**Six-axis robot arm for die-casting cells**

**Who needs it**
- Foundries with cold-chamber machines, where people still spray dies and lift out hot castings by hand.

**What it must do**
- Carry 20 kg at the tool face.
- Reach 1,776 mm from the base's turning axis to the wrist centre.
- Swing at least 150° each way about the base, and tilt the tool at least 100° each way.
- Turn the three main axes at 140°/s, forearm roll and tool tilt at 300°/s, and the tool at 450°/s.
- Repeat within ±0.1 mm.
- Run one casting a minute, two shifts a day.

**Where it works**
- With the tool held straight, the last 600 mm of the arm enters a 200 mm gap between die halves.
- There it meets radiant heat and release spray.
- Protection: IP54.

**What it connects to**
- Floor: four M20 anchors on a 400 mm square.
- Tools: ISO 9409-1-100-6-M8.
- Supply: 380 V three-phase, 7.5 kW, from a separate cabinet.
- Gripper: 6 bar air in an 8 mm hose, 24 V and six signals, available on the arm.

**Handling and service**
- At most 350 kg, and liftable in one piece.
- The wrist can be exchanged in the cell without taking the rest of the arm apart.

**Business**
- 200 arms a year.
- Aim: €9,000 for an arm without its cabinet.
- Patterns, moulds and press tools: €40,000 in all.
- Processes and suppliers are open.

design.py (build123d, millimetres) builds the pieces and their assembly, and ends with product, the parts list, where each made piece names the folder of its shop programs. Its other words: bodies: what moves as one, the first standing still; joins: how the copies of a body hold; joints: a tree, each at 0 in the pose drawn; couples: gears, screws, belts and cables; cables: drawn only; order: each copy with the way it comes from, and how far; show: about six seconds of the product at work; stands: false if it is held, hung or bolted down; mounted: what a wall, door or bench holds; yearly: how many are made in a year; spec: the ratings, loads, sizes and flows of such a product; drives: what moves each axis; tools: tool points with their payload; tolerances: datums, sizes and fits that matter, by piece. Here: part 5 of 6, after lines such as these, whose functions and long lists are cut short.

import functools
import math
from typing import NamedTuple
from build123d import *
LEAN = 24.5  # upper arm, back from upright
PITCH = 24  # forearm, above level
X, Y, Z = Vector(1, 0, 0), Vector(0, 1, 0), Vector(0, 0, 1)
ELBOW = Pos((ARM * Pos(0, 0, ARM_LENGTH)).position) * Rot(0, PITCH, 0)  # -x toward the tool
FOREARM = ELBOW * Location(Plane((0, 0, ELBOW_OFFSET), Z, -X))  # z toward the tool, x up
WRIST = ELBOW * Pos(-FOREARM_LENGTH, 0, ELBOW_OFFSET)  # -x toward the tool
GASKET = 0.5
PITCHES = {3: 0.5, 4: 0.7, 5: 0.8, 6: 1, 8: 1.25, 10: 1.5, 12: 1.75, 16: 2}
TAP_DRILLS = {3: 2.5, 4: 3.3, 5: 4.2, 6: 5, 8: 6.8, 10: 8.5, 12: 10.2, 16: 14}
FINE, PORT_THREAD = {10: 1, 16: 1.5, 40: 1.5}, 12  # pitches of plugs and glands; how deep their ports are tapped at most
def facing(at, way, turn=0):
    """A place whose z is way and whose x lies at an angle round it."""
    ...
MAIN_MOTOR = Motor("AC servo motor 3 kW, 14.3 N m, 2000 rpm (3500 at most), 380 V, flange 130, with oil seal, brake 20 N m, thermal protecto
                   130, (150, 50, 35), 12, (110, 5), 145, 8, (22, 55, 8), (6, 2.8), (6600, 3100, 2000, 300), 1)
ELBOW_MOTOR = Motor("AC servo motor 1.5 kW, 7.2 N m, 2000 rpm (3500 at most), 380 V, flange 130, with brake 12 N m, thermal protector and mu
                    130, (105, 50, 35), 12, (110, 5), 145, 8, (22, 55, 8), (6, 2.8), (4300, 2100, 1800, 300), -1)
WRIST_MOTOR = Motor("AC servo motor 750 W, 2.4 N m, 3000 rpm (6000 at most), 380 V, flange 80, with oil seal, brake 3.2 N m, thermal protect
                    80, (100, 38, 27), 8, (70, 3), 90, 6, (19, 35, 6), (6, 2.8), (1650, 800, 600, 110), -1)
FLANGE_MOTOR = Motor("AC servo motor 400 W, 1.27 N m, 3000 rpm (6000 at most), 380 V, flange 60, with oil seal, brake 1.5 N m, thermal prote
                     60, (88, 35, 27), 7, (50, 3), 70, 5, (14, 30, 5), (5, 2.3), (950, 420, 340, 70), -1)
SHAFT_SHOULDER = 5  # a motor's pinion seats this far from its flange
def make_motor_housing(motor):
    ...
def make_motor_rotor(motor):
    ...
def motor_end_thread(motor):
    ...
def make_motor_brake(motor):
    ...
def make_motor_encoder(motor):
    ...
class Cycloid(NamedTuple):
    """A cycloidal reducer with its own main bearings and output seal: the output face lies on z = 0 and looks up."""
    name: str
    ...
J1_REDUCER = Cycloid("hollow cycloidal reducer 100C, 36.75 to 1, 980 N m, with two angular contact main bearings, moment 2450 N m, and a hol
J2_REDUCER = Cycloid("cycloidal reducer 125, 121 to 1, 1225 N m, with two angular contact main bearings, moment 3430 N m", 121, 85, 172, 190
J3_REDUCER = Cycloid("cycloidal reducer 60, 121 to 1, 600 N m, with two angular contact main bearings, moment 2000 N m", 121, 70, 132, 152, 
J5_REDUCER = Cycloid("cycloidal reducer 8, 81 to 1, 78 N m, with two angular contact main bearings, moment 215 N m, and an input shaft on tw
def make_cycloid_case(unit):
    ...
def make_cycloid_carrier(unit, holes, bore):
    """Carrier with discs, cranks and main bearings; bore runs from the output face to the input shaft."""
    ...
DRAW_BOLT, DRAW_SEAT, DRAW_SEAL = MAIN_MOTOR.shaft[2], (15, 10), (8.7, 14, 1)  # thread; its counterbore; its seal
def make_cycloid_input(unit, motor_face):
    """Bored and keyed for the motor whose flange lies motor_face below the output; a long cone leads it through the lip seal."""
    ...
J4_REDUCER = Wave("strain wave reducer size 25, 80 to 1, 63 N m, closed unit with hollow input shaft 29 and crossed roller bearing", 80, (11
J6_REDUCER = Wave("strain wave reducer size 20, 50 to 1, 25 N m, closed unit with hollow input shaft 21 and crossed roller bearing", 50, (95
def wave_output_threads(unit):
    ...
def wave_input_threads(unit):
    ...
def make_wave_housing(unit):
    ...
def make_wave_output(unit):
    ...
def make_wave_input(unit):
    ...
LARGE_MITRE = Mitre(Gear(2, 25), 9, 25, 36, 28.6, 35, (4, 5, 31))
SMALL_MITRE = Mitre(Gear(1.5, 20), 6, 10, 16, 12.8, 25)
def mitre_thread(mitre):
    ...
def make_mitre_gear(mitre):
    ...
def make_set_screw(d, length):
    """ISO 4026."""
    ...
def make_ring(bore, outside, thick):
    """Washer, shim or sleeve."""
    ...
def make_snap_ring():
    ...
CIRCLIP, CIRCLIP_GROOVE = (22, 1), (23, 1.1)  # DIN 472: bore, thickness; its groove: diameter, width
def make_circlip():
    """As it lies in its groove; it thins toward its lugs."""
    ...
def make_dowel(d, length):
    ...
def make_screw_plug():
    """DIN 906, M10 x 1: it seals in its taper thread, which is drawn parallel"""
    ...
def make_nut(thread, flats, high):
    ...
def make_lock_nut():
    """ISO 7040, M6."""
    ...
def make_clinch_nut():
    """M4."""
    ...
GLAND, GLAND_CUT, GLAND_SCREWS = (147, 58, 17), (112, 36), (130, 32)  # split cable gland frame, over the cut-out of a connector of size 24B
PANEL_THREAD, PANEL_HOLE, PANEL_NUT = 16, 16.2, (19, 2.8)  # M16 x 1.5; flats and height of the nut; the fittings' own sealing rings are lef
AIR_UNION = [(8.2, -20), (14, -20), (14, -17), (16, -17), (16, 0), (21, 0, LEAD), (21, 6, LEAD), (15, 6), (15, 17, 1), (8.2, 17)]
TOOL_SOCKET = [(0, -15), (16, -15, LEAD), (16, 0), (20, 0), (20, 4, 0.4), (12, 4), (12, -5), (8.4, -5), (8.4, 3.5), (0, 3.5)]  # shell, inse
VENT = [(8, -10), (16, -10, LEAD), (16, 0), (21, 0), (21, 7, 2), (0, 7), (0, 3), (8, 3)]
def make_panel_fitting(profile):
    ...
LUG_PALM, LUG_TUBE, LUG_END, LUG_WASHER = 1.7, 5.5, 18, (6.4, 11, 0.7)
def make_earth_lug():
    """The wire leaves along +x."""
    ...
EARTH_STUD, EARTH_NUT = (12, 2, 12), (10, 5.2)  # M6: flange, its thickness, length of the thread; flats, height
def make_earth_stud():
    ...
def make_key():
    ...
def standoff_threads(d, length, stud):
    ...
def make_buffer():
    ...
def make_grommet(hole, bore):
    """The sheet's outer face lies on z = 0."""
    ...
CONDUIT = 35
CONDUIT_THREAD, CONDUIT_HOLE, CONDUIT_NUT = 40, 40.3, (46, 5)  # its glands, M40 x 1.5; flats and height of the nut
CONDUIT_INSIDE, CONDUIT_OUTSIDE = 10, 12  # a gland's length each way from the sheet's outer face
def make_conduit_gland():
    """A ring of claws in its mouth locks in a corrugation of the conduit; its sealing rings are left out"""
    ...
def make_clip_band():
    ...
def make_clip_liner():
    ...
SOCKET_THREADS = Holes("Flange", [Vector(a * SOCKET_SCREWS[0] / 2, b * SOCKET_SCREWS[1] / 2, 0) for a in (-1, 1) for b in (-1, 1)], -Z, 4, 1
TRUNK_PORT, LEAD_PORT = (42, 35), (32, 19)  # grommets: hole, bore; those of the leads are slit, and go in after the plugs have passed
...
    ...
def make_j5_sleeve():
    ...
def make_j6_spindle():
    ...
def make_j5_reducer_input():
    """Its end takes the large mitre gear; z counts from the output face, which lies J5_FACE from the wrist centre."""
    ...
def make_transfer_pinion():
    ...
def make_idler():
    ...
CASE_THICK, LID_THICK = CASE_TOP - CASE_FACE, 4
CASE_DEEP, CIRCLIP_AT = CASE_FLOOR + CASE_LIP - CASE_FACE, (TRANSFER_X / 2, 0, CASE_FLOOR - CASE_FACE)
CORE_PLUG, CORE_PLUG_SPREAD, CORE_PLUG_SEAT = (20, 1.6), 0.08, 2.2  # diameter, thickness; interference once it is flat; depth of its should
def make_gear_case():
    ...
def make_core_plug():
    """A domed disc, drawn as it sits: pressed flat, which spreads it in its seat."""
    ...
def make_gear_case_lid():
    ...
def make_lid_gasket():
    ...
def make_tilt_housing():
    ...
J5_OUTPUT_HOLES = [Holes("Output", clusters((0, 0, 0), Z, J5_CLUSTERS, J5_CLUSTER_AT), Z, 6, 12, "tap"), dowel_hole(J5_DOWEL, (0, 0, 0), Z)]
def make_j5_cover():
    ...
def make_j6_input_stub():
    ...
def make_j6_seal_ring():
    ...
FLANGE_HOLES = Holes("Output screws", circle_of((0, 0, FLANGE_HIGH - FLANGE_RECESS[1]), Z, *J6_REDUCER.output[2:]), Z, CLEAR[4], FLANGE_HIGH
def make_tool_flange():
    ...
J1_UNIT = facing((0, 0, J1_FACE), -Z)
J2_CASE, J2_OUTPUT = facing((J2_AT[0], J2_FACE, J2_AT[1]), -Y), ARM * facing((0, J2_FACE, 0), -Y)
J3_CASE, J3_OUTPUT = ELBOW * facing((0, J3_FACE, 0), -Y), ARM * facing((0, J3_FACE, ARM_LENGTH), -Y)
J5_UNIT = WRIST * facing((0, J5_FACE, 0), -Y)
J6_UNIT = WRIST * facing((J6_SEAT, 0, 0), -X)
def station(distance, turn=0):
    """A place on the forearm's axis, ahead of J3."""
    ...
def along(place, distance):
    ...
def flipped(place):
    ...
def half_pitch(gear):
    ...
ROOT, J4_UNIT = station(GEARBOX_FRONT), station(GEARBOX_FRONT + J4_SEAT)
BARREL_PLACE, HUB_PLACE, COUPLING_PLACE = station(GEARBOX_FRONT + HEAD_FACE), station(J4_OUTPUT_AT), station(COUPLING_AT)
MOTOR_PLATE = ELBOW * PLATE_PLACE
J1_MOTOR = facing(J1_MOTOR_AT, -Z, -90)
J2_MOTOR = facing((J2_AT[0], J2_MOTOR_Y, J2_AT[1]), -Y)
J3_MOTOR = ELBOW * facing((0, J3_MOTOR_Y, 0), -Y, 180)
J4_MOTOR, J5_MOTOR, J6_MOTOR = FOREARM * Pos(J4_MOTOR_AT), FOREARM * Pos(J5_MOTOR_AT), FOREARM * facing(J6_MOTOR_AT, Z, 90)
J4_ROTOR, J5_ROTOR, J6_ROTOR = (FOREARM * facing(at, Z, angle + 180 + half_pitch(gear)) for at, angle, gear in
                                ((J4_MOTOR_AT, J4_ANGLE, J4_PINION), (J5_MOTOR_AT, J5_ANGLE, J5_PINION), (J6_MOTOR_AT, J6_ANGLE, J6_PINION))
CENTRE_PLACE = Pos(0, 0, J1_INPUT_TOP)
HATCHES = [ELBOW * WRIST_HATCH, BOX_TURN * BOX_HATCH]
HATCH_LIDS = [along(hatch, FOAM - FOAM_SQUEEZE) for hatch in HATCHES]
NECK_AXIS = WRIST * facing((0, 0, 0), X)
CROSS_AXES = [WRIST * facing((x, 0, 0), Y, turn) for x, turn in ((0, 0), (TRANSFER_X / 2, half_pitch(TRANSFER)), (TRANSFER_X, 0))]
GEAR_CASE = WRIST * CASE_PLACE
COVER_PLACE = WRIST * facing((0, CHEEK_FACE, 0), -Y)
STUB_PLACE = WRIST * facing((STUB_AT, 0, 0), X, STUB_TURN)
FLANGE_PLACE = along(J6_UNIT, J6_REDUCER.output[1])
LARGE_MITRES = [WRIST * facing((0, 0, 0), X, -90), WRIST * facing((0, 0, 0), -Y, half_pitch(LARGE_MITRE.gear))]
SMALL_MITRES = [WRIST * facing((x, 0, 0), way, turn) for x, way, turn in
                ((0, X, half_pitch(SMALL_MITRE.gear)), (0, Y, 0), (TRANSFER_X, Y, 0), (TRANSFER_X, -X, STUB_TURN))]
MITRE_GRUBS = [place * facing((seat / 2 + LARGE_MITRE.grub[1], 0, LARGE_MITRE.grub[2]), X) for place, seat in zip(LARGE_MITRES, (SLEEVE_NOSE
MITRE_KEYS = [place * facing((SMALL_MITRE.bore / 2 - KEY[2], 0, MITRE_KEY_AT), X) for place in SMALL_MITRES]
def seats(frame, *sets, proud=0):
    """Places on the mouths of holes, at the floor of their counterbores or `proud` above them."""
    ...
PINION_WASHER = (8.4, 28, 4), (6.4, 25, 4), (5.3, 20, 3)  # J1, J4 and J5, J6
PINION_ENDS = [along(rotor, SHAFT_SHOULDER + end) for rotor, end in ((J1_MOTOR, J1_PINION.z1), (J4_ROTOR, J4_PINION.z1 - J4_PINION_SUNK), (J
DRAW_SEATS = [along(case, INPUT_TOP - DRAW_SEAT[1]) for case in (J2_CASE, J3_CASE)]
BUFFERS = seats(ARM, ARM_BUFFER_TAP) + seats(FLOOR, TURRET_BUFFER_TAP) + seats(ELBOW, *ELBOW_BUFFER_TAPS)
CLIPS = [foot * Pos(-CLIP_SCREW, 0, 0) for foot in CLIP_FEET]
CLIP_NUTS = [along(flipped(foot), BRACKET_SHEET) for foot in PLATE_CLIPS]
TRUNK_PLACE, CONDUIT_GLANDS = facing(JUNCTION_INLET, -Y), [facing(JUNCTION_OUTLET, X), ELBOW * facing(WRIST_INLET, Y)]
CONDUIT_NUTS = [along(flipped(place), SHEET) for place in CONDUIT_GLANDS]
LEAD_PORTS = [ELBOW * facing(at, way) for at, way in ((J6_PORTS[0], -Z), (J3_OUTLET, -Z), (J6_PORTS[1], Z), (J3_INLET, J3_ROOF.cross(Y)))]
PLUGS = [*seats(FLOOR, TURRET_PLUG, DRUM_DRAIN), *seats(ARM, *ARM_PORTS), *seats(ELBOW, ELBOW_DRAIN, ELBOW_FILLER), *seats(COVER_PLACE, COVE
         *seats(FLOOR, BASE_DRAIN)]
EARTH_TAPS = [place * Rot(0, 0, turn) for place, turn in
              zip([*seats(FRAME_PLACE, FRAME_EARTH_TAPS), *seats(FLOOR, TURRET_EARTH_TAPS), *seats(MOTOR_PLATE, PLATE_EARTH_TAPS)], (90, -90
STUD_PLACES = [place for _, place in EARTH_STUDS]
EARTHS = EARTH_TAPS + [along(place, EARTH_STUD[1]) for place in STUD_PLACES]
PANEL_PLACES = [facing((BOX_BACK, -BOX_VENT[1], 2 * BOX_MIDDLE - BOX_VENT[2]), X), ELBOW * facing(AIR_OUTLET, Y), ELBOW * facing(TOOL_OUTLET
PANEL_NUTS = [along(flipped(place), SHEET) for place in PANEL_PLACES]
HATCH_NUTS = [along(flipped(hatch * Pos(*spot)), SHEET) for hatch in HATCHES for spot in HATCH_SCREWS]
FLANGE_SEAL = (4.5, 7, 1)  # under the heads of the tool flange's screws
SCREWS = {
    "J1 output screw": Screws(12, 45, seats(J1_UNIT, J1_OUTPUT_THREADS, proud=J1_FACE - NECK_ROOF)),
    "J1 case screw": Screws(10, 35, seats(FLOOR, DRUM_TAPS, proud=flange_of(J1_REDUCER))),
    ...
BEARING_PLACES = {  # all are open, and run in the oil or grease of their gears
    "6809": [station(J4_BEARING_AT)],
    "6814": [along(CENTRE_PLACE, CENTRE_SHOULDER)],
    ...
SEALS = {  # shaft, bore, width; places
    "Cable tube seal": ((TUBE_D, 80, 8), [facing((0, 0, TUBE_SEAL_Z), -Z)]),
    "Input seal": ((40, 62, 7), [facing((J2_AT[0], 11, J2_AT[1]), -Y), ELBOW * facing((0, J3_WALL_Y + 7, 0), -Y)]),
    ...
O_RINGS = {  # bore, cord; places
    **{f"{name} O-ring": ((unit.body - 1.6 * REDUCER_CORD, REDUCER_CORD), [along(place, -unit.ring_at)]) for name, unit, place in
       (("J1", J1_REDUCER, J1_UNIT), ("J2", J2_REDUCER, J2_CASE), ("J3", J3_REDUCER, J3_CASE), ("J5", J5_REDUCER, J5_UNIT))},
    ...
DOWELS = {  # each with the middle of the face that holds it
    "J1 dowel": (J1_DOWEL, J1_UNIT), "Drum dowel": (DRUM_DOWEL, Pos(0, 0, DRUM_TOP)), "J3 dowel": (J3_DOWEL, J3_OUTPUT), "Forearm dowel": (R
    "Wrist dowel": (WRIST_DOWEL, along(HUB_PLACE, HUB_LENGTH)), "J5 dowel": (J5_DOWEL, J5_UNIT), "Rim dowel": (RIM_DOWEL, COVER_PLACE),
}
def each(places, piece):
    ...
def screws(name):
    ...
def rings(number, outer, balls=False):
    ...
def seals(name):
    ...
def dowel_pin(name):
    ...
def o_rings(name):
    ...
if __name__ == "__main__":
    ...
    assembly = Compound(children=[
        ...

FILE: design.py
        J3_CASE * make_cycloid_case(J3_REDUCER),  # J3 reducer case-1
        J3_OUTPUT * make_cycloid_carrier(J3_REDUCER, J3_OUTPUT_HOLES, TAP_DRILLS[10]),  # J3 reducer carrier-1
        J3_CASE * Rot(0, 0, 180) * make_cycloid_input(J3_REDUCER, J3_MOTOR_Y - J3_FACE),  # J3 reducer input-1
        *each(DRAW_SEATS, make_ring(*DRAW_SEAL)),  # Draw bolt seal
        ELBOW * make_elbow_housing(),  # Elbow housing-1
        J3_MOTOR * make_motor_housing(ELBOW_MOTOR),  # J3 motor stator-1
        J3_MOTOR * make_motor_rotor(ELBOW_MOTOR),  # J3 motor rotor-1
        J3_MOTOR * make_motor_brake(ELBOW_MOTOR),  # J3 motor brake-1
        J3_MOTOR * make_motor_encoder(ELBOW_MOTOR),  # J3 motor encoder-1
        ELBOW * J3_UPPER_SHELL.place * make_j3_cover_upper(),  # J3 cover upper half-1
        ELBOW * J3_LOWER_SHELL.place * make_j3_cover_lower(),  # J3 cover lower half-1
        ELBOW * ELBOW_BRACKET.place * make_elbow_bracket(),  # Elbow bracket-1

        MOTOR_PLATE * make_motor_plate(),  # Motor plate-1
        along(MOTOR_PLATE, -GASKET) * make_plate_gasket(),  # Plate gasket-1
        *each(seats(ELBOW, ELBOW_DOWELS, proud=-PLATE_PIN[1] / 2), make_dowel(*PLATE_PIN)),  # Plate dowel
        *each([J4_MOTOR, J5_MOTOR], make_motor_housing(WRIST_MOTOR)),  # Wrist motor stator
        *each([J4_ROTOR, J5_ROTOR], make_motor_rotor(WRIST_MOTOR)),  # Wrist motor rotor
        *each([J4_MOTOR, J5_MOTOR], make_motor_brake(WRIST_MOTOR)),  # Wrist motor brake
        *each([J4_MOTOR, J5_MOTOR], make_motor_encoder(WRIST_MOTOR)),  # Wrist motor encoder
        J6_MOTOR * make_motor_housing(FLANGE_MOTOR),  # J6 motor stator-1
        J6_ROTOR * make_motor_rotor(FLANGE_MOTOR),  # J6 motor rotor-1
        J6_MOTOR * make_motor_brake(FLANGE_MOTOR),  # J6 motor brake-1
        J6_MOTOR * make_motor_encoder(FLANGE_MOTOR),  # J6 motor encoder-1
        along(J4_ROTOR, SHAFT_SHOULDER) * make_j4_pinion(),  # J4 pinion-1
        along(J5_ROTOR, SHAFT_SHOULDER) * make_j5_pinion(),  # J5 pinion-1
        along(J6_ROTOR, SHAFT_SHOULDER) * make_j6_pinion(),  # J6 pinion-1
        *each(PINION_ENDS[1:3], make_ring(*PINION_WASHER[1])),  # Wrist pinion washer
        PINION_ENDS[3] * make_ring(*PINION_WASHER[2]),  # J6 pinion washer-1
        station(J4_WHEEL_AT, J4_ANGLE) * make_j4_wheel(),  # J4 wheel-1
        station(J5_WHEEL_AT, J5_ANGLE) * make_j5_wheel(),  # J5 wheel-1
        station(J6_WHEEL_AT, J6_ANGLE) * make_j6_wheel(),  # J6 wheel-1
        station(SNAP_AT) * make_snap_ring(),  # Snap ring-1
        station(J6_WHEEL_AT + J6_WHEEL_LENGTH) * make_ring(*THRUST_WASHER),  # Thrust washer-1
        station(J4_SHAFT.start) * make_j4_shaft(),  # J4 shaft-1
        station(J5_SHAFT.start) * make_j5_shaft(),  # J5 shaft-1
        station(STEADY_AT) * make_steady_bush(),  # Steady bush-1
        station(J6_SHAFT.start, half_pitch(SMALL_MITRE.gear)) * make_j6_shaft(),  # J6 shaft-1
        ELBOW * UPPER_NEAR_SHELL.place * make_wrist_cover_near(),  # Wrist motor cover near half-1
        ELBOW * UPPER_FAR_SHELL.place * make_wrist_cover_far(),  # Wrist motor cover far half-1
        *each(HATCHES, make_hatch_gasket()),  # Hatch gasket
        HATCH_LIDS[0] * make_hatch_lid(),  # Hatch lid-1
        *each(HATCH_NUTS, make_clinch_nut()),  # Hatch nut
        ELBOW * LOWER_NEAR_SHELL.place * make_j6_cover_near(),  # J6 cover near half-1
        ELBOW * LOWER_FAR_SHELL.place * make_j6_cover_far(),  # J6 cover far half-1

        ROOT * make_forearm(),  # Forearm-1
        ROOT * facing((0, *HEAD_FLAT[:2]), -Y) * make_head_plate(),  # Head plate-1
        J4_UNIT * make_wave_housing(J4_REDUCER),  # J4 reducer housing-1
        J4_UNIT * make_wave_output(J4_REDUCER),  # J4 reducer output-1
        J4_UNIT * make_wave_input(J4_REDUCER),  # J4 reducer input-1
        COUPLING_PLACE * make_j4_coupling(),  # J4 coupling-1
        BARREL_PLACE * make_j4_barrel(),  # J4 barrel-1
        HUB_PLACE * make_j4_hub(),  # J4 hub-1

        WRIST * make_wrist_body(),  # Wrist body-1
        along(CROSS_AXES[0], BODY_SHOULDER) * make_ring(*TRUNNION_SLEEVE),  # Trunnion sleeve-1
        NECK_AXIS * make_bevel_cartridge(),  # Bevel cartridge-1
        along(NECK_AXIS, WRIST_BACK) * make_bevel_shim(),  # Bevel shim-1
        NECK_AXIS * make_j5_sleeve(),  # J5 sleeve-1
        SMALL_MITRES[0] * make_j6_spindle(),  # J6 spindle-1
        *each(LARGE_MITRES, make_mitre_gear(LARGE_MITRE)),  # Large mitre gear
        *each(SMALL_MITRES, make_mitre_gear(SMALL_MITRE)),  # Small mitre gear
        *each([along(place, LARGE_MITRE.back) for place in LARGE_MITRES], make_ring(*LARGE_MITRE.shim)),  # Large mitre shim
        *each([along(place, SMALL_MITRE.back) for place in SMALL_MITRES], make_ring(*SMALL_MITRE.shim)),  # Small mitre shim
        *each(MITRE_KEYS, make_key()),  # Key
        along(NECK_AXIS, CARTRIDGE_BEARINGS[0] + 7) * make_sleeve_spacer(),  # Sleeve spacer-1
        along(NECK_AXIS, SPINDLE_BEARINGS[0] + 5) * make_spindle_spacer(),  # Spindle spacer-1
        *each([along(axis, SMALL_MITRE.seat + 6) for axis in CROSS_AXES[::2]], make_cross_shaft_spacer()),  # Cross shaft spacer
        *each(MITRE_GRUBS, make_set_screw(*LARGE_MITRE.grub[:2])),  # Set screw, thread lock
        J5_UNIT * make_cycloid_case(J5_REDUCER),  # J5 reducer case-1
        J5_UNIT * make_cycloid_carrier(J5_REDUCER, J5_OUTPUT_HOLES, TAP_DRILLS[10]),  # J5 reducer carrier-1
        J5_UNIT * make_j5_reducer_input(),  # J5 reducer input-1
        WRIST * make_tilt_housing(),  # Tilt housing-1
        COVER_PLACE * make_j5_cover(),  # J5 side plate-1
        GEAR_CASE * make_gear_case(),  # Gear case-1
        along(GEAR_CASE, CASE_THICK) * make_lid_gasket(),  # Lid gasket-1
        along(GEAR_CASE, CASE_THICK + GASKET) * make_gear_case_lid(),  # Gear case lid-1
        *each([along(axis, SPINDLE_FRONT) for axis in CROSS_AXES[::2]], make_transfer_pinion()),  # Transfer pinion
        along(CROSS_AXES[1], SPINDLE_FRONT) * make_idler(),  # Idler-1
        GEAR_CASE * Pos(CIRCLIP_AT) * make_circlip(),  # Idler circlip-1
        GEAR_CASE * Pos(TRANSFER_X / 2, 0, CORE_PLUG_SEAT - CORE_PLUG[1]) * make_core_plug(),  # Core plug-1
        STUB_PLACE * make_j6_input_stub(),  # J6 input stub-1
        J6_UNIT * make_wave_housing(J6_REDUCER),  # J6 reducer housing-1
        J6_UNIT * make_wave_output(J6_REDUCER),  # J6 reducer output-1

        J6_UNIT * make_wave_input(J6_REDUCER),  # J6 reducer input-1
        J6_UNIT * make_j6_seal_ring(),  # J6 seal ring-1
        FLANGE_PLACE * make_tool_flange(),  # Tool flange-1
        *each(seats(FLANGE_PLACE, FLANGE_HOLES), make_ring(*FLANGE_SEAL)),  # Bonded seal

        *each(BUFFERS, make_buffer()),  # Buffer
        *each(CLIPS, make_clip_band()),  # Clip band
        *each(CLIPS, make_clip_liner()),  # Clip liner
        *each(CLIP_NUTS, make_lock_nut()),  # Clip lock nut
        *each(EARTHS, make_earth_lug()),  # Earth lug
        *each([along(place, LUG_PALM) for place in EARTHS], make_ring(*LUG_WASHER)),  # Earth washer
        *each(STUD_PLACES, make_earth_stud()),  # Earth stud
        *each([along(place, EARTH_STUD[1] + LUG_PALM + LUG_WASHER[2]) for place in STUD_PLACES], make_nut(6, *EARTH_NUT)),  # Earth nut
        *each(PANEL_PLACES[:2], make_panel_fitting(AIR_UNION)),  # Air union
        PANEL_PLACES[2] * make_panel_fitting(TOOL_SOCKET),  # Tool socket-1
        PANEL_PLACES[3] * make_panel_fitting(VENT),  # Vent-1
        *each(PANEL_NUTS, make_nut(PANEL_THREAD, *PANEL_NUT)),  # Panel nut
        *each(CONDUIT_GLANDS, make_conduit_gland()),  # Conduit gland
        *each(CONDUIT_NUTS, make_nut(CONDUIT_THREAD, *CONDUIT_NUT)),  # Conduit gland nut
        TRUNK_PLACE * make_grommet(*TRUNK_PORT),  # Trunk grommet-1
        *each(LEAD_PORTS, make_grommet(*LEAD_PORT)),  # Lead grommet
        *each(PLUGS, make_screw_plug()),  # Grease plug
        dowel_pin("J1 dowel"),  # J1 dowel-1
        dowel_pin("Drum dowel"),  # Drum dowel-1
        dowel_pin("J3 dowel"),  # J3 dowel-1
        dowel_pin("Forearm dowel"),  # Forearm dowel-1
        dowel_pin("Wrist dowel"),  # Wrist dowel-1
        dowel_pin("J5 dowel"),  # J5 dowel-1
        dowel_pin("Rim dowel"),  # Rim dowel-1
        *rings("6814", False, balls=True),  # Bearing 6814 inner
        *rings("6814", True, balls=True),  # Bearing 6814 outer
        *rings("6809", False),  # Bearing 6809 inner
        *rings("6809", True),  # Bearing 6809 outer
        *rings("6802", False),  # Bearing 6802 inner
        *rings("6802", True),  # Bearing 6802 outer
        *rings("6805", False),  # Bearing 6805 inner
        *rings("6805", True),  # Bearing 6805 outer
        *rings("6800", False),  # Bearing 6800 inner
        *rings("6800", True),  # Bearing 6800 outer
        *rings("6808", False),  # Bearing 6808 inner
        *rings("6808", True),  # Bearing 6808 outer
        *rings("6900", False),  # Bearing 6900 inner
        *rings("6900", True),  # Bearing 6900 outer
        *seals("Cable tube seal"),  # Cable tube seal
        *seals("Input seal"),  # Input seal
        *seals("Gearbox seal"),  # Gearbox seal
        *seals("J5 shaft seal"),  # J5 shaft seal
        *seals("J6 shaft seal"),  # J6 shaft seal
        *seals("Sleeve seal"),  # Sleeve seal
        *seals("Spindle seal"),  # Spindle seal
        *seals("Output seal"),  # Output seal
        *seals("Trunnion seal"),  # Trunnion seal
        *o_rings("J1 O-ring"),  # J1 O-ring
        *o_rings("J2 O-ring"),  # J2 O-ring
        *o_rings("J3 O-ring"),  # J3 O-ring
        *o_rings("J5 O-ring"),  # J5 O-ring
        *o_rings("J1 motor O-ring"),  # J1 motor O-ring
        *o_rings("Wrist motor O-ring"),  # Wrist motor O-ring
        *o_rings("J6 motor O-ring"),  # J6 motor O-ring
        *o_rings("Base O-ring"),  # Base O-ring
        *o_rings("Tube O-ring"),  # Tube O-ring
        *o_rings("Drum O-ring"),  # Drum O-ring
        *o_rings("Forearm O-ring"),  # Forearm O-ring
        *o_rings("Barrel O-ring"),  # Barrel O-ring
        *o_rings("Hub O-ring"),  # Hub O-ring
        *o_rings("Gear case O-ring"),  # Gear case O-ring
        *o_rings("Tilt O-ring"),  # Tilt O-ring
        *o_rings("Port O-ring"),  # Port O-ring

        *screws("J1 output screw"),  # J1 output screw
        *screws("J1 case screw"),  # J1 case screw
        *screws("Drum bolt"),  # Drum bolt
        *screws("Centre gear screw, thread lock"),  # Centre gear screw, thread lock
        *screws("J1 motor screw"),  # J1 motor screw
        *screws("J1 pinion screw, thread lock"),  # J1 pinion screw, thread lock
        *screws("Cable tube screw"),  # Cable tube screw
        *screws("Cable guide screw, thread lock"),  # Cable guide screw, thread lock
        *screws("Stop block screw"),  # Stop block screw
        *screws("J2 case screw"),  # J2 case screw
        *screws("J2 output screw"),  # J2 output screw
        *screws("J2 motor screw"),  # J2 motor screw
        *screws("J2 draw bolt, thread lock"),  # J2 draw bolt, thread lock
        *screws("J3 draw bolt, thread lock"),  # J3 draw bolt, thread lock
        *screws("J3 case screw"),  # J3 case screw
        *screws("J3 output screw"),  # J3 output screw
        *screws("J3 motor screw"),  # J3 motor screw
        *screws("Forearm screw"),  # Forearm screw
        *screws("Motor plate screw"),  # Motor plate screw
        *screws("Wrist motor screw"),  # Wrist motor screw
        *screws("J6 motor screw"),  # J6 motor screw
        *screws("J4 pinion screw, thread lock"),  # J4 pinion screw, thread lock
        *screws("J5 pinion screw, thread lock"),  # J5 pinion screw, thread lock
        *screws("J6 pinion screw, thread lock"),  # J6 pinion screw, thread lock
        *screws("J4 case screw"),  # J4 case screw
        *screws("J4 input screw, thread lock"),  # J4 input screw, thread lock
        *screws("J4 output screw"),  # J4 output screw
        *screws("Barrel screw"),  # Barrel screw
        *screws("Wrist screw"),  # Wrist screw
        *screws("Cartridge screw"),  # Cartridge screw
        *screws("J5 case screw"),  # J5 case screw
        *screws("J5 output screw"),  # J5 output screw
        *screws("J5 rim screw"),  # J5 rim screw
        *screws("Gear case screw"),  # Gear case screw
        *screws("Lid screw"),  # Lid screw
        *screws("J6 case screw"),  # J6 case screw
        *screws("J6 input screw, thread lock"),  # J6 input screw, thread lock
        *screws("Seal ring screw"),  # Seal ring screw
        *screws("Tool flange screw"),  # Tool flange screw
        *screws("Frame screw"),  # Frame screw
        *screws("Board screw"),  # Board screw
        *screws("Socket screw"),  # Socket screw
        *screws("Buffer screw, thread lock"),  # Buffer screw, thread lock
        *screws("Clamp plate screw"),  # Clamp plate screw
        *screws("Rear bracket screw, thread lock"),  # Rear bracket screw, thread lock
        *screws("Elbow bracket screw, thread lock"),  # Elbow bracket screw, thread lock
        *screws("Clip bolt"),  # Clip bolt
        *screws("Clip screw, thread lock"),  # Clip screw, thread lock
        *screws("Earth screw"),  # Earth screw
        *screws("Hatch screw"),  # Hatch screw
        *screws("Gland screw"),  # Gland screw
        *screws("Recess plate screw, thread lock"),  # Recess plate screw, thread lock
        *screws("Head plate screw"),  # Head plate screw
        *screws("Junction post screw"),  # Junction post screw
        *screws("Junction box screw"),  # Junction box screw
        *screws("Connector box screw"),  # Connector box screw
        *screws("Turret cover screw"),  # Turret cover screw
        *screws("J3 cover screw"),  # J3 cover screw
        *screws("Wrist cover screw"),  # Wrist cover screw
    ])


# ---------------------------------------------------------------- the product
YELLOW, SILVER, BROWN, BLACK = "#f2a51c paint", "#b9bcc2 paint", "#3d2218 paint", "#1c1c1e paint"
IRON, CAST_ALLOY, ALLOY, GEAR_STEEL, C45, SHEET_STEEL = "ductile iron", "aluminium A356", "aluminium 6061-T6", "case-hardening steel 16MnCr5", "steel C45", "steel DC01"
MADE = {  # before they are milled, the foundry stress-relieves the iron castings and ages the aluminium ones to T6, which their steps leave out
    **dict.fromkeys(["Base", "Drum", "Turret", "Upper arm"], (IRON, YELLOW)),
    "Elbow housing": (CAST_ALLOY, YELLOW),
    **dict.fromkeys(["Forearm", "Wrist body", "Tilt housing"], (CAST_ALLOY, SILVER)),
    **dict.fromkeys(["J4 barrel", "J4 hub", "J5 side plate", "Gear case", "Gear case lid", "J6 seal ring"], (ALLOY, SILVER)),
    "Motor plate": (ALLOY, YELLOW), "Connector frame": (ALLOY, SILVER), "Bevel cartridge": (ALLOY, "aluminium"),
    **dict.fromkeys(["Centre gear", "J1 pinion", "J4 pinion", "J5 pinion", "J6 pinion", "J4 wheel", "J5 wheel", "J6 wheel", "Transfer pinion", "Idler"], (GEAR_STEEL, "steel")),
    **dict.fromkeys(["Cable tube", "J4 shaft", "J5 shaft", "J6 shaft", "J4 coupling", "J5 sleeve", "J6 spindle", "J6 input stub"], (C45, "steel")),
    "Tool flange": (C45, "blackened steel"), "Stop block": ("alloy steel 42CrMo4", YELLOW), "Bevel shim": ("stainless steel 304", "stainless steel"),
    "Stop post": ("alloy steel 42CrMo4", "blackened steel"), "Clamp plate": ("structural steel S355", "zinc steel"),
    **dict.fromkeys(["Rear bracket", "Elbow bracket"], ("structural steel S355", BLACK)), "Connector box half": (SHEET_STEEL, BLACK),
    **dict.fromkeys(["J1 cover near half", "J1 cover far half", "J2 cover half", "J3 cover upper half", "J3 cover lower half"], (SHEET_STEEL, YELLOW)),
    **dict.fromkeys(["Junction box", "Wrist motor cover near half", "Wrist motor cover far half", "J6 cover near half", "J6 cover far half", "Hatch lid"], (SHEET_STEEL, BROWN)),
    "Battery board": ("FR4", "green plastic"), "Cable guide": ("acetal (POM)", "white plastic"), "Box gasket": ("foam", "black rubber"),
    **dict.fromkeys(["Plate gasket", "Lid gasket"], ("card", "#5d6b57 plastic")),  # fibre gasket sheet bonded with NBR
    **dict.fromkeys(["Sleeve spacer", "Spindle spacer", "Cross shaft spacer"], (C45, "steel")),
    **dict.fromkeys(["Connector box hatch half", "Recess plate", "Head plate"], (SHEET_STEEL, BLACK)),
    **dict.fromkeys(["Hatch gasket", "Junction gasket"], ("foam", "black rubber")), "Tube liner": ("acetal (POM)", "white plastic"),
}


def threads(*sets):
    return [{"male": False, "d": holes.d, "pitch": PITCHES[holes.d], "from": spot, "to": spot - holes.way * holes.depth} for holes in sets if holes.kind.startswith("tap") for spot in holes.spots]


def male(d, pitch, start, end):
    return [{"male": True, "d": d, "pitch": pitch, "from": [0, 0, start], "to": [0, 0, end]}]


def bought(name, material, finish, grams=None, tapped=(), **more):
    return {"bought": name, "material": material, "finish": finish, **({"grams": grams} if grams else {}), **({"threads": tapped} if tapped else {}), **more}


def motor_pieces(name, motor):
    looks = ((ALLOY, BLACK, ()), (C45, "steel", threads(motor_end_thread(motor))), (C45, BLACK, ()), ("PA6-GF30", "black plastic", ()))
    return {f"{name} {part}": bought(motor.name, material, finish, grams, tapped) for part, (material, finish, tapped), grams in zip(("stator", "rotor", "brake", "encoder"), looks, motor.grams)}


def reducer_pieces(name, unit, output, inlet=()):
    parts = ("case", "carrier", "input") if isinstance(unit, Cycloid) else ("housing", "output", "input")
    return {f"{name} reducer {part}": bought(unit.name, "alloy steel 42CrMo4", "blackened steel" if part != "input" else "steel", grams, threads(*sets))
            for part, grams, sets in zip(parts, unit.grams, ((), output, inlet))}


def standoff_piece(d, length, stud, flats):
    name = f"hexagon standoff M{d} x {length}, {'male' if stud else 'female'}-female, {flats} across flats, {'steel' if d > 4 else 'brass'}"
    return bought(name, C45 if d > 4 else "brass C360", "zinc steel" if d > 4 else "brass", tapped=threads(*standoff_threads(d, length, stud)) + (male(d, PITCHES[d], 0, -stud) if stud else []))


def nut_piece(d, flats, high):
    return bought(f"hex lock nut M{d}x{FINE[d]}, {flats} across flats, {high} high", "brass C360", "nickel", tapped=[{**male(d, FINE[d], 0, high)[0], "male": False}])


def washer_piece(size):
    return bought("shaft end washer {} x {} x {}, hardened steel".format(*size), "alloy steel 42CrMo4", "blackened steel")


P_CLIP = "rubber-lined steel conduit clamp for 35 mm, band 15 wide, long foot for M6"
BOUGHT = {
    **motor_pieces("Main motor", MAIN_MOTOR), **motor_pieces("J3 motor", ELBOW_MOTOR), **motor_pieces("Wrist motor", WRIST_MOTOR), **motor_pieces("J6 motor", FLANGE_MOTOR),
    **reducer_pieces("J1", J1_REDUCER, [J1_OUTPUT_THREADS], [J1_INPUT_THREADS]), **reducer_pieces("J2", J2_REDUCER, J2_OUTPUT_HOLES),
    **reducer_pieces("J3", J3_REDUCER, J3_OUTPUT_HOLES), **reducer_pieces("J5", J5_REDUCER, J5_OUTPUT_HOLES),
    **{piece: entry for name, unit in (("J4", J4_REDUCER), ("J6", J6_REDUCER)) for piece, entry in reducer_pieces(name, unit, [wave_output_threads(unit)], [wave_input_threads(unit)]).items()},
    **{name: bought(f"mitre gear, module {mitre.gear.module}, {mitre.gear.teeth} teeth, bore {mitre.bore} with {'set screw' if mitre.grub else 'keyway'}, case-hardened and ground", GEAR_STEEL, "steel",
                     tapped=threads(mitre_thread(mitre)) if mitre.grub else ())
       for name, mitre in (("Large mitre gear", LARGE_MITRE), ("Small mitre gear", SMALL_MITRE))},
    **{f"Bearing {number} {ring}": bought(f"BEARING {number}", "bearing steel 100Cr6", "steel") for number in BEARING_PLACES for ring in ("inner", "outer")},
    **{name: bought("rotary shaft seal {} x {} x {}, type A, fkm".format(*size), "rubber FKM", "black rubber") for name, (size, _) in SEALS.items()},
    **{name: {"bought": "ORING {:g}x{:g}".format(*size), "material": "rubber NBR"} for name, (size, _) in O_RINGS.items()},
    **{name: {"bought": f"{screw.standard} M{screw.d}x{screw.length}", "finish": "blackened steel"} for name, screw in SCREWS.items()},
    "Set screw, thread lock": {"bought": "ISO4026 M{}x{}".format(*LARGE_MITRE.grub)}, "Clip lock nut": {"bought": "ISO7040 M6"}, "Hatch nut": {"bought": "CLINCH M4"},
    "J2 dowel": {"bought": "ISO2338 {}x{}".format(*J2_PIN)}, "Plate dowel": {"bought": "ISO2338 {}x{}".format(*PLATE_PIN)},
    **{name: {"bought": f"ISO2338 {dowel.d}x{dowel.length}"} for name, (dowel, _) in DOWELS.items()}, "Stop post screw, thread lock": {"bought": "ISO4026 M{}x{}".format(*POST_GRUB)},
    "J1 pinion washer": washer_piece(PINION_WASHER[0]), "Wrist pinion washer": washer_piece(PINION_WASHER[1]), "J6 pinion washer": washer_piece(PINION_WASHER[2]),
    "Key": bought("parallel key DIN6885 A 3 x 3 x 10, steel C45", C45, "steel"),
    **{f"{size} mitre shim": bought("precision shim ring {:g} x {:g} x {:g}, from a set in steps of 0.05".format(*mitre.shim), "spring steel", "steel") for size, mitre in (("Large", LARGE_MITRE), ("Small", SMALL_MITRE))},
    "Snap ring": bought("bore circlip without lugs (snap ring) SB 58 x 1.5, groove 59.2 x 1.6", "spring steel", "blackened steel", flexible=True),
    "Idler circlip": bought("bore circlip DIN 472 {} x {}, groove {} x {}".format(*CIRCLIP, *CIRCLIP_GROOVE), "spring steel", "blackened steel", flexible=True),
    "Core plug": bought("domed core plug (sealing disc) DIN 470 {} x {}, steel, zinc plated, set with sealant".format(*CORE_PLUG), SHEET_STEEL, "zinc steel"),
    "Thrust washer": bought("thrust washer {} x {} x {}, sintered bronze".format(*THRUST_WASHER), "sintered bronze", "bronze"),
    "Steady bush": bought("plain bush ISO 2795 {} x {} x {}, sintered bronze, oil-filled".format(*STEADY), "sintered bronze", "bronze"),
    "Board standoff": standoff_piece(*BOARD_POST), "Junction post": standoff_piece(*JUNCTION_POST),
    "Long clip post": standoff_piece(6, ARM_CLIPS[0][2], 10, 10), "Short clip post": standoff_piece(6, ARM_CLIPS[1][2], 10, 10), "Far clip post": standoff_piece(6, ELBOW_CLIP_POST, 10, 10),
    **{f"{name} socket": bought(f"heavy-duty bulkhead socket, size 24B, IP65, {poles} and earth", "aluminium A380", "grey paint", 310, threads(SOCKET_THREADS))
       for name, poles in (("Power", "500 V, 6 poles of 40 A, 12 of 16 A, 12 of 10 A"), ("Signal", "46 poles of 10 A"))},
    "Split gland": bought("split cable gland frame {} x {} x {} for a 24B cut-out, with its gasket and slit inserts for eight cables of 4 to 13 mm, strain relief, IP54".format(*GLAND), "PA6", "black plastic"),
    "Air union": bought("push-in bulkhead union for 8 mm hose, M16 x 1.5, with its sealing ring, 10 bar", "brass C360", "nickel", tapped=male(PANEL_THREAD, FINE[PANEL_THREAD], 0, -17)),
    "Tool socket": bought("M12 sensor socket, 8 poles, 30 V 2 A, with its sealing ring, for a 16.2 hole", "brass C360", "nickel", 21, male(PANEL_THREAD, FINE[PANEL_THREAD], 0, -15)),
    "Vent": bought("membrane vent plug M16 x 1.5, IP67", "PA6", "black plastic", tapped=male(PANEL_THREAD, FINE[PANEL_THREAD], 0, -10)),
    "Panel nut": nut_piece(PANEL_THREAD, *PANEL_NUT), "Conduit gland nut": nut_piece(CONDUIT_THREAD, *CONDUIT_NUT),
    "Earth stud": bought("earthing weld stud M6 x {2}, flange {0} x {1}, steel 4.8, copper plated".format(*EARTH_STUD), "mild steel S235", "copper", tapped=male(6, PITCHES[6], EARTH_STUD[1], sum(EARTH_STUD[1:]))),
    "Earth nut": {"bought": "ISO4032 M6"},
    "Earth lug": bought("bare ring terminal 6 mm2, M6", "copper", "tin"), "Earth washer": bought("serrated lock washer DIN6798 A {} x {} x {}".format(*LUG_WASHER), "spring steel", "zinc steel"),
    **{name: bought("bonded seal M{}, {} x {} x {}, nitrile".format(thread, *size), "mild steel S235", "zinc steel") for name, thread, size in (("Bonded seal", 4, FLANGE_SEAL), ("Draw bolt seal", DRAW_BOLT, DRAW_SEAL))},
    "Guide bush": bought("compression limiter for M6, {1} x {0}, collar {2} x {3}".format(2 * GUIDE_THICK, *GUIDE_BUSH), "mild steel S235", "zinc steel"), "Sealing washer": {"bought": "NYLON M5"},
    "Trunnion sleeve": bought("needle bearing inner ring IR {} x {} x {}, hardened and ground".format(*TRUNNION_SLEEVE), "bearing steel 100Cr6", "steel"),
    "Stop post buffer": bought("polyurethane spring tube {1} x {0} x {2}, 90 Shore A".format(*POST_BUFFER), "TPU", "black rubber"),
    "Buffer": bought("polyurethane buffer 25 x 20, counterbored for M6, 90 Shore A", "TPU", "#d9962a rubber"),
    "Clip band": bought(P_CLIP, SHEET_STEEL, "zinc steel", 18.4), "Clip liner": bought(P_CLIP, "rubber EPDM", "black rubber", 4.7, flexible=True),
    "Conduit gland": bought(f"conduit gland M{CONDUIT_THREAD} x 1.5 for corrugated conduit of {CONDUIT} mm, with locking claws and sealing rings, strain relief, IP66", "brass C360", "nickel",
                            tapped=male(CONDUIT_THREAD, FINE[CONDUIT_THREAD], 0, -CONDUIT_INSIDE)),
    "Trunk grommet": bought("rubber grommet for a {} mm hole, {} x {}, 1.2 mm panel".format(TRUNK_PORT[0], *TRUNK_PORT), "rubber EPDM", "black rubber", flexible=True),
    "Lead grommet": bought("slit rubber grommet for a {} mm hole, {} x {}, 1.2 mm panel".format(LEAD_PORT[0], *LEAD_PORT), "rubber EPDM", "black rubber", flexible=True),
    "Grease plug": bought("taper screw plug DIN906 M10x1, steel, hexagon socket 5, with thread sealant", C45, "zinc steel", 3.9, male(10, FINE[10], 0, -8)),
}


def copies(*names):
    """A name stands for all its screws or for its first copy; (name, numbers...) picks copies."""
    picks = [name if isinstance(name, tuple) else (name, *range(1, len(SCREWS[name].places) + 1)) if name in SCREWS else (name, 1) for name in names]
    return [f"{name}-{k}" for name, *numbers in picks for k in numbers]


def one(name, k=1):
    return f"{name}-{k}"


def motor_parts(name, k=1, parts=("stator", "rotor", "brake", "encoder")):
    return [(f"{name} {part}", k) for part in parts]


def motor_case(name, k=1):
    return motor_parts(name, k, ("stator", "brake", "encoder"))


def inner(number, *ks):
    return (f"Bearing {number} inner", *(ks or [1]))


def outer(number, *ks):
    return (f"Bearing {number} outer", *(ks or [1]))


def bearing(number, k=1):
    return [inner(number, k), outer(number, k)]


def mitre(size, k):
    return [(f"{size} mitre gear", k), ("Set screw, thread lock", k) if size == "Large" else ("Key", k), (f"{size} mitre shim", k)]


def clip(k):
    return [("Clip band", k), ("Clip liner", k)]


def clip_bolt(k):
    return [("Clip bolt", k), ("Clip lock nut", k)]


def gland(k):
    return [("Conduit gland", k), ("Conduit gland nut", k)]


def earth(*ks):
    return [("Earth lug", *ks), ("Earth washer", *ks), ("Earth screw", *ks)]


def stud_lug(k):
    """The number of the lug on a stud."""
    return len(EARTH_TAPS) + k


def earth_stud(*ks):
    return [("Earth stud", *ks), *[(name, *map(stud_lug, ks)) for name in ("Earth lug", "Earth washer")], ("Earth nut", *ks)]


BODIES = {
    "base": copies("Base"),
    "turret": copies("Turret", "Drum", "J1 reducer case", "J1 O-ring", "J1 case screw", "Drum bolt", "Cable tube seal", "Stop block", "Stop block screw", *motor_case("Main motor", 1), *motor_case("Main motor", 2),
                     "J1 motor O-ring", "J1 motor screw", "J2 motor screw", "J2 reducer case", "J2 O-ring", "J2 case screw", "Input seal", "J1 cover near half", "J1 cover far half", ("J2 cover half", 1, 2),
                     "Turret cover screw", "Junction box", ("Junction post", 1, 2), "Junction post screw", "Junction box screw", "Trunk grommet", *gland(1), "Clamp plate", "Clamp plate screw", "Rear bracket",
                     "Rear bracket screw, thread lock", *clip(1), *clip(2), *clip_bolt(1), *clip_bolt(2), ("Buffer", 2), ("Buffer screw, thread lock", 2), ("Grease plug", 1, 2), "Drum O-ring", "Drum dowel",
                     ("Cable guide", 1, 2), ("Guide bush", 1, 2), "Cable guide screw, thread lock", *earth(5, 6), *earth_stud(3, 4, 5), outer("6814"), "Junction gasket"),
    "upper arm": copies("Upper arm", "J2 reducer carrier", "J3 reducer carrier", "J2 output screw", "J3 output screw", "J2 dowel", ("Long clip post", 1, 2), "Short clip post", *clip(3), *clip(4), ("Clip screw, thread lock", 1, 2),
                        ("Grease plug", 3, 4, 5, 6), ("Port O-ring", 1, 2, 3, 4), "J3 dowel", "Recess plate", "Recess plate screw, thread lock", "Buffer", ("Buffer screw, thread lock", 1)),
    "forearm": copies("Elbow housing", "J3 reducer case", "J3 O-ring", "J3 case screw", ("Input seal", 2), *motor_case("J3 motor"), "J3 motor screw", "J3 cover upper half", "J3 cover lower half", "J3 cover screw",
                      "Elbow bracket", "Elbow bracket screw, thread lock", *clip(5), *clip_bolt(3), "Far clip post", *clip(6), ("Clip screw, thread lock", 3),
                      ("Buffer", 3, 4), ("Buffer screw, thread lock", 3, 4), ("Grease plug", 7, 8), "Motor plate", "Plate gasket", ("Plate dowel", 1, 2), "Motor plate screw",
                      *motor_case("Wrist motor", 1), *motor_case("Wrist motor", 2), *motor_case("J6 motor"), ("Wrist motor O-ring", 1, 2), "J6 motor O-ring", "Wrist motor screw", "J6 motor screw",
                      "Wrist motor cover near half", "Wrist motor cover far half", "J6 cover near half", "J6 cover far half", "Wrist cover screw", *gland(2), ("Lead grommet", 1, 2, 3, 4),
                      "Hatch lid", "Hatch gasket", ("Hatch nut", 1, 2, 3, 4), ("Hatch screw", 1, 2, 3, 4), "Forearm dowel", "Head plate", "Head plate screw", ("Air union", 2), "Tool socket", ("Panel nut", 2, 3), *earth(7, 8, 9), *earth_stud(6, 7),
                      outer("6809"), "Snap ring", outer("6802"), "Gearbox seal", "Forearm", "Forearm O-ring", "Forearm screw", "J4 reducer housing", "J4 case screw", "J4 barrel", "Barrel O-ring", "Barrel screw", "Output seal"),
    "wrist": copies("Wrist body", "J4 reducer output", "J4 hub", "J4 output screw", "Wrist screw", "Bevel cartridge", "Bevel shim", "Cartridge screw", outer("6805", 1, 2), outer("6900", 1, 2), inner("6808"),
                    "Hub O-ring", "Wrist dowel", "Sleeve seal", "Trunnion sleeve", "J5 reducer case", "J5 O-ring", "J5 case screw"),
    "hand": copies("Tilt housing", "J5 reducer carrier", "J5 side plate", "J5 output screw", "J5 rim screw", ("Grease plug", 9, 10), "Gear case", "Gear case lid", "Gear case screw", "Lid screw", outer("6808"), "Trunnion seal",
                   outer("6900", 3, 4, 5, 6), "J6 reducer housing", "J6 case screw", "J6 seal ring", "Seal ring screw", ("Output seal", 2), ("Port O-ring", 5), "Gear case O-ring", "Lid gasket", "Tilt O-ring",
                   "J5 dowel", "Rim dowel", "Idler circlip", "Core plug"),
    "flange": copies("Tool flange", "J6 reducer output", "Tool flange screw", ("Bonded seal", *range(1, len(FLANGE_HOLES.spots) + 1))),
    "J1 input": copies("J1 reducer input", "Centre gear", "Centre gear screw, thread lock", inner("6814")),
    "J1 rotor": copies("Main motor rotor", "J1 pinion", "J1 pinion washer", "J1 pinion screw, thread lock"),
    "J2 rotor": copies(("Main motor rotor", 2), "J2 reducer input", "Draw bolt seal", "J2 draw bolt, thread lock"),
    "J3 rotor": copies("J3 motor rotor", "J3 reducer input", ("Draw bolt seal", 2), "J3 draw bolt, thread lock"),
    "J4 shaft": copies("J4 shaft", "J4 wheel", "J5 shaft seal", "J4 coupling", "J4 input screw, thread lock", "J4 reducer input", inner("6809"), outer("6805", 3)),
    "J4 rotor": copies("Wrist motor rotor", "J4 pinion", "Wrist pinion washer", "J4 pinion screw, thread lock"),
    "J5 input": copies("J5 reducer input", *mitre("Large", 2)),
    "J5 shaft": copies("J5 shaft", "Steady bush", "J5 wheel", "J6 shaft seal", "J5 sleeve", "Sleeve spacer", "Spindle seal", *mitre("Large", 1), inner("6805", 1, 2, 3), outer("6800", 1, 2)),
    "J5 rotor": copies(("Wrist motor rotor", 2), "J5 pinion", ("Wrist pinion washer", 2), "J5 pinion screw, thread lock"),
    "J6 input": copies("J6 reducer input", "J6 input stub", "J6 input screw, thread lock", *mitre("Small", 4)),
    "front cross shaft": copies(("Transfer pinion", 2), *mitre("Small", 3), inner("6900", 5, 6), ("Cross shaft spacer", 2)),
    "idler": copies("Idler", inner("6900", 3, 4)),
    "rear cross shaft": copies("Transfer pinion", *mitre("Small", 2), inner("6900", 1, 2), "Cross shaft spacer"),
    "J6 shaft": copies("J6 shaft", "J6 wheel", "Thrust washer", "J6 spindle", "Spindle spacer", *mitre("Small", 1), inner("6800", 1, 2), inner("6802")),
    "J6 rotor": copies("J6 motor rotor", "J6 pinion", "J6 pinion washer", "J6 pinion screw, thread lock"),
}

PRESSED = {  # what is pressed into or onto each piece; the seats of standing rings and of dowels are drawn at their nominal size, without their fit
    ("Centre gear", 1): [inner("6814")], ("Stop post", 1): ["Stop post buffer"], ("Turret", 1): ["Cable tube seal", "Input seal"], ("J2 reducer carrier", 1): ["J2 dowel"],
    ("Elbow housing", 1): [("Input seal", 2), "Gearbox seal", ("Plate dowel", 1, 2), "Forearm dowel"], ("J4 barrel", 1): ["Output seal"],
    ("J1 reducer carrier", 1): ["J1 dowel"], ("Drum", 1): ["Drum dowel"], ("J3 reducer carrier", 1): ["J3 dowel"], ("J4 hub", 1): ["Wrist dowel"], ("J5 reducer carrier", 1): ["J5 dowel"], ("Tilt housing", 1): ["Rim dowel"],
    ("J4 shaft", 1): ["J4 wheel", inner("6809")], ("J4 wheel", 1): ["J5 shaft seal"], ("J5 wheel", 1): ["J6 shaft seal"],
    ("J5 shaft", 1): ["J5 wheel", inner("6805", 3)], ("J5 sleeve", 1): ["Spindle seal", inner("6805", 1, 2)],
    ("J6 shaft", 1): ["J6 wheel", inner("6802")],
    ("Bevel cartridge", 1): ["Sleeve seal", outer("6805", 1, 2)], ("Wrist body", 1): [outer("6900", 1, 2)], ("Trunnion sleeve", 1): [inner("6808")], ("J5 reducer input", 1): [("Large mitre gear", 2)],
    ("Gear case", 1): ["Trunnion seal", "Core plug", outer("6900", 5, 6)], ("Idler", 1): [inner("6900", 3, 4)],
    ("Transfer pinion", 1): [("Small mitre gear", 2), inner("6900", 1, 2)], ("Transfer pinion", 2): [("Small mitre gear", 3), inner("6900", 5, 6)],
    ("J6 input stub", 1): [("Small mitre gear", 4)], ("J6 seal ring", 1): [("Output seal", 2)],
    ("Wrist motor cover near half", 1): [("Hatch nut", 1, 2)], ("Wrist motor cover far half", 1): [("Hatch nut", 3, 4)], ("Connector box hatch half", 1): [("Hatch nut", 5, 6, 7, 8)],
}
RETAINED = {  # what retaining compound holds in or on each piece
    "Wrist body": ["Trunnion sleeve"], "Gear case": [outer("6808")], "J4 wheel": [outer("6805", 3)], "J5 shaft": ["Steady bush"],
    "J5 sleeve": ["Large mitre gear", outer("6800", 1, 2)], "J6 spindle": ["Small mitre gear", inner("6800", 1, 2)],
}
WELDED = [copies("Connector box half", "Connector box hatch half"), copies(("J2 cover half", 1, 2)), copies("J3 cover upper half", "J3 cover lower half"),
          *[copies(f"{name} near half", f"{name} far half") for name in ("J1 cover", "Wrist motor cover", "J6 cover")]]


def way(place):
    return Plane(place).z_dir


AHEAD = way(FOREARM)
OVER = Plane(FOREARM).x_dir


def hinge(name, on, moves, place, reach=None):
    return {"name": name, "type": "hinge", "on": on, "moves": moves, "at": place.position, "axis": way(place), **({"range": reach} if reach else {})}


J2_TRAVEL, J3_TRAVEL = (150, 85), (70, 170)  # forward and back from upright; down and up from square to the arm

JOINTS = [
    hinge("J1", "base", "turret", flipped(J1_UNIT), [-170, 170]),
    hinge("J2", "turret", "upper arm", flipped(J2_CASE), [-J2_TRAVEL[0] - LEAN, J2_TRAVEL[1] - LEAN]),
    hinge("J3", "upper arm", "forearm", flipped(J3_CASE), [-J3_TRAVEL[0] + LEAN - PITCH, J3_TRAVEL[1] + LEAN - PITCH]),
    hinge("J4", "forearm", "wrist", HUB_PLACE, [-180, 180]),
    hinge("J5", "wrist", "hand", CROSS_AXES[0], [-120, 120]),
    hinge("J6", "hand", "flange", FLANGE_PLACE, [-360, 360]),
    *[hinge(name, on, name, place) for name, on, place in (
        ("J1 input", "turret", CENTRE_PLACE), ("J1 rotor", "turret", flipped(J1_MOTOR)), ("J2 rotor", "turret", flipped(J2_MOTOR)), ("J3 rotor", "forearm", flipped(J3_MOTOR)),
        ("J4 shaft", "forearm", COUPLING_PLACE), ("J4 rotor", "forearm", J4_MOTOR), ("J5 input", "wrist", J5_UNIT), ("J5 shaft", "wrist", NECK_AXIS), ("J5 rotor", "forearm", J5_MOTOR),
        ("J6 input", "hand", J6_UNIT), ("front cross shaft", "hand", CROSS_AXES[2]), ("idler", "hand", CROSS_AXES[1]), ("rear cross shaft", "wrist", CROSS_AXES[0]),
        ("J6 shaft", "wrist", NECK_AXIS), ("J6 rotor", "forearm", J6_MOTOR))],
]


def geared(follows, drive, ratio, *between, **more):
    return {"follows": follows, "drive": drive, "ratio": ratio, "between": copies(*between), **more}


# Turning J4 also turns the inputs of J5 and J6, and turning J5 that of J6; the controller adds this to their motors.
COUPLES = [
    geared("J1 input", "J1", -J1_REDUCER.ratio, "J1 reducer input", "J1 reducer carrier", unit=True),
    geared("J1 rotor", "J1 input", -CENTRE_GEAR.teeth / J1_PINION.teeth, "J1 pinion", "Centre gear"),
    geared("J2 rotor", "J2", J2_REDUCER.ratio, "J2 reducer input", "J2 reducer carrier", unit=True),
    geared("J3 rotor", "J3", -J3_REDUCER.ratio, "J3 reducer input", "J3 reducer carrier", unit=True),
    geared("J4 shaft", "J4", -J4_REDUCER.ratio, "J4 reducer input", "J4 reducer output", unit=True),
    geared("J4 rotor", "J4 shaft", -J4_WHEEL.teeth / J4_PINION.teeth, "J4 pinion", "J4 wheel"),
    geared("J5 input", "J5", -J5_REDUCER.ratio, "J5 reducer input", "J5 reducer carrier", unit=True),
    geared("J5 shaft", "J5 input", -1, "Large mitre gear", ("Large mitre gear", 2)),
    geared("J5 rotor", "J5 shaft", J5_WHEEL.teeth / J5_PINION.teeth, "J5 pinion", "J5 wheel"),
    geared("J6 input", "J6", -J6_REDUCER.ratio, "J6 reducer input", "J6 reducer output", unit=True),
    geared("front cross shaft", "J6 input", -1, ("Small mitre gear", 3, 4)),
    geared("idler", "front cross shaft", -1, "Idler", ("Transfer pinion", 2)),
    geared("rear cross shaft", "idler", -1, "Transfer pinion", "Idler"),
    geared("J6 shaft", "rear cross shaft", -1, ("Small mitre gear", 1, 2)),
    geared("J6 rotor", "J6 shaft", J6_WHEEL.teeth / J6_PINION.teeth, "J6 pinion", "J6 wheel"),
]


def drive(joint, motor, k, rated, peak, speed, **more):
    return {"joint": joint, "by": copies(*motor_parts(motor, k)[:2]), "rated": rated, "peak": peak, "speed": speed, "brake": True, **more}


DRIVES = [drive("J1", "Main motor", 1, 930, 2400, 160), drive("J2", "Main motor", 2, 1200, 3000, 160), drive("J3", "J3 motor", 1, 600, 1500, 170), drive("J4", "Wrist motor", 1, 63, 137, 330),
          drive("J5", "Wrist motor", 2, 78, 156, 360, **{"with": "J4"}), drive("J6", "J6 motor", 1, 25, 56, 520, **{"with": "J5"})]


def put(names, come=None, travel=0, path=None):
    names = [names] if isinstance(names, (str, tuple)) else names
    step = {"put": [c for name in names for c in ([name] if str(name).startswith("@") else copies(name))]}
    return {**step, "path": path} if path else {**step, "from": come, "travel": travel} if come else step


def fix(name, *numbers, travel=0):
    """Screws go in along their own axes; those that point one way go in one step."""
    _, length, places, _ = SCREWS[name]
    ways = {}
    for k in numbers or range(1, len(places) + 1):
        ways.setdefault(tuple(round(v, 6) for v in way(places[k - 1])), []).append(k)
    return [put((name, *ks), come, travel or length + 10) for come, ks in ways.items()]


def group(name, *steps):
    return {"group": name, "steps": [s for step in steps for s in (step if isinstance(step, list) else [step])]}


def stretched(name):
    """An O-ring is stretched over its part."""
    return {"put": [one(name)], "in_place": "opened"}


def fit_on(name, places, *numbers, travel=12):
    return [put((name, k), way(places[k - 1]), travel) for k in numbers]


def clip_on_post(k, screw):
    return [put(clip(k), way(CLIPS[k - 1]), 50), *fix("Clip screw, thread lock", screw)]


def plate_with_clip(name, k, bolt):
    return group(name.lower(), put(name), put(clip(k), way(CLIPS[k - 1]), 50), fix("Clip bolt", bolt), fit_on("Clip lock nut", CLIP_NUTS, bolt))


def fit_earth(k, path=None):
    return [put(("Earth lug", k), way(EARTHS[k - 1]), 12, path), *fit_on("Earth washer", EARTHS, k), *fix("Earth screw", k)]


def fit_stud(k):
    return [put(piece, way(STUD_PLACES[k - 1]), 16) for piece in earth_stud(k)]


def fit_in_panel(name, k):
    return [put(name, way(PANEL_PLACES[k - 1]), 25), *fit_on("Panel nut", PANEL_NUTS, k, travel=22)]


def fit_gland(k):
    return [*fit_on("Conduit gland", CONDUIT_GLANDS, k, travel=20), *fit_on("Conduit gland nut", CONDUIT_NUTS, k, travel=15)]


def fit_buffer(k):
    return [*fit_on("Buffer", BUFFERS, k), *fix("Buffer screw, thread lock", k)]


def fit_plugs(*numbers):
    return fit_on("Grease plug", PLUGS, *numbers, travel=20)


def fit_mitre(size, k, come, travel):
    """The shaft is backed at its other end while the gear goes on."""
    gear, lock, shim = mitre(size, k)
    if size == "Large":
        return [put(shim, come, travel), put(gear, come, travel), put(lock, way(MITRE_GRUBS[k - 1]), 8)]
    return [put(shim, come, travel), put(lock, path=[way(MITRE_KEYS[k - 1]) * 2.2, come * travel]), put(gear, come, travel)]


def cycloid(name, *more, parts=("case", "carrier")):
    return group(f"{name} reducer", put([f"{name} reducer {part}" for part in parts]), stretched(f"{name} O-ring"), *more)


def input_motor(name, motor, k, seal):
    return group(f"{name} motor", put(motor_parts(motor, k)), put(f"{name} reducer input", -Y, 60), put(("Draw bolt seal", seal), -Y, 20), fix(f"{name} draw bolt, thread lock"))


def geared_motor(name, motor, k, ring, washer, come):
    return group(f"{name} motor", put(motor_parts(motor, k)), put(ring, come, 70), put(f"{name} pinion", come, 70), put(washer, come, 20), fix(f"{name} pinion screw, thread lock"))


def welded(name, halves, come, *more):
    return group(name, {"put": halves[:1]}, {"put": halves[1:], "from": come, "travel": 30}, *more)


THROUGH_HATCH = [Z * 15, Y * 45, Z * 130]
ORDER = group(
    "robot",
    put("Base"), put("Base O-ring", Z, 20), put(("Port O-ring", 6), Z, 20), fit_plugs(11), put("Stop post", Z, 110), put("Stop post screw, thread lock", POST_GRUB_WAY, 20), put("Stop post buffer", Z, 35),
    cycloid("J1", put("J1 dowel", -Z, 30), parts=("case", "carrier", "input")),
    group("turret", put("Drum"), fit_plugs(2), put("Drum O-ring", Z, 20), put("Drum dowel", Z, 20), put("@J1 reducer", Z, 100), fix("J1 case screw"), put("Centre gear", Z, 30), fix("Centre gear screw, thread lock"),
          put(bearing("6814"), Z, 20), group("turret casting", put("Turret"), put("Cable tube seal", -Z, 60)), put("@turret casting", Z, 60), fix("Drum bolt"), put("Stop block", -Z, 60), fix("Stop block screw")),
    put("@turret", Z, 130), fix("J1 output screw"), group("cable tube", put("Cable tube"), stretched("Tube O-ring"), put("Tube liner", Z, 180)), put("@cable tube", -Z, 300), fix("Cable tube screw"),
    *[put(("Cable guide", k), path=THROUGH_HATCH) for k in (1, 2)], put(("Guide bush", 1, 2), Z, 130), fix("Cable guide screw, thread lock"), fit_earth(5, THROUGH_HATCH), fit_earth(6),
    geared_motor("J1", "Main motor", 1, "J1 motor O-ring", "J1 pinion washer", -Z), put("@J1 motor", Z, 190), fix("J1 motor screw"), fit_plugs(1),

    put("Input seal", -Y, 80), cycloid("J2", put("J2 dowel", -Y, 20)), put("@J2 reducer", -Y, 90), fix("J2 case screw"), input_motor("J2", "Main motor", 2, 1), put("@J2 motor", Y, 180), fix("J2 motor screw"),
    fit_buffer(2),
    plate_with_clip("Clamp plate", 1, 1), put("@clamp plate", Z, 20), fix("Clamp plate screw"), plate_with_clip("Rear bracket", 2, 2), put("@rear bracket", X, 30), fix("Rear bracket screw, thread lock"),
    welded("J1 cover", WELDED[3], Y, fit_stud(3), fit_stud(4), put("Trunk grommet", -Y, 12), put(("Junction post", 1, 2), -Y, 20), fix("Junction post screw")), put("@J1 cover", Z, 160),
    welded("J2 cover", WELDED[1], X), put("@J2 cover", Y, 200), fix("Turret cover screw"),
    group("junction box", put("Junction box"), fit_stud(5), fit_gland(1)), put("Junction gasket", -Y, 80), put("@junction box", -Y, 80), fix("Junction box screw"),
    group("upper arm", put("Upper arm"), put(("Port O-ring", 1, 2, 3, 4), Y, 60), fit_buffer(1)), put("@upper arm", -Y, 90), fix("J2 output screw"), fit_plugs(3, 4),

    cycloid("J3", put("J3 dowel", -Y, 20)),
    group("J4 wheel", put("J4 wheel"), put("J5 shaft seal", -AHEAD, 20), put(bearing("6805", 3), -AHEAD, 20)),
    group("J5 wheel", put("J5 wheel"), put("J6 shaft seal", -AHEAD, 20)),
    group("J5 shaft", put("J5 shaft"), put("Steady bush", AHEAD, 310)),
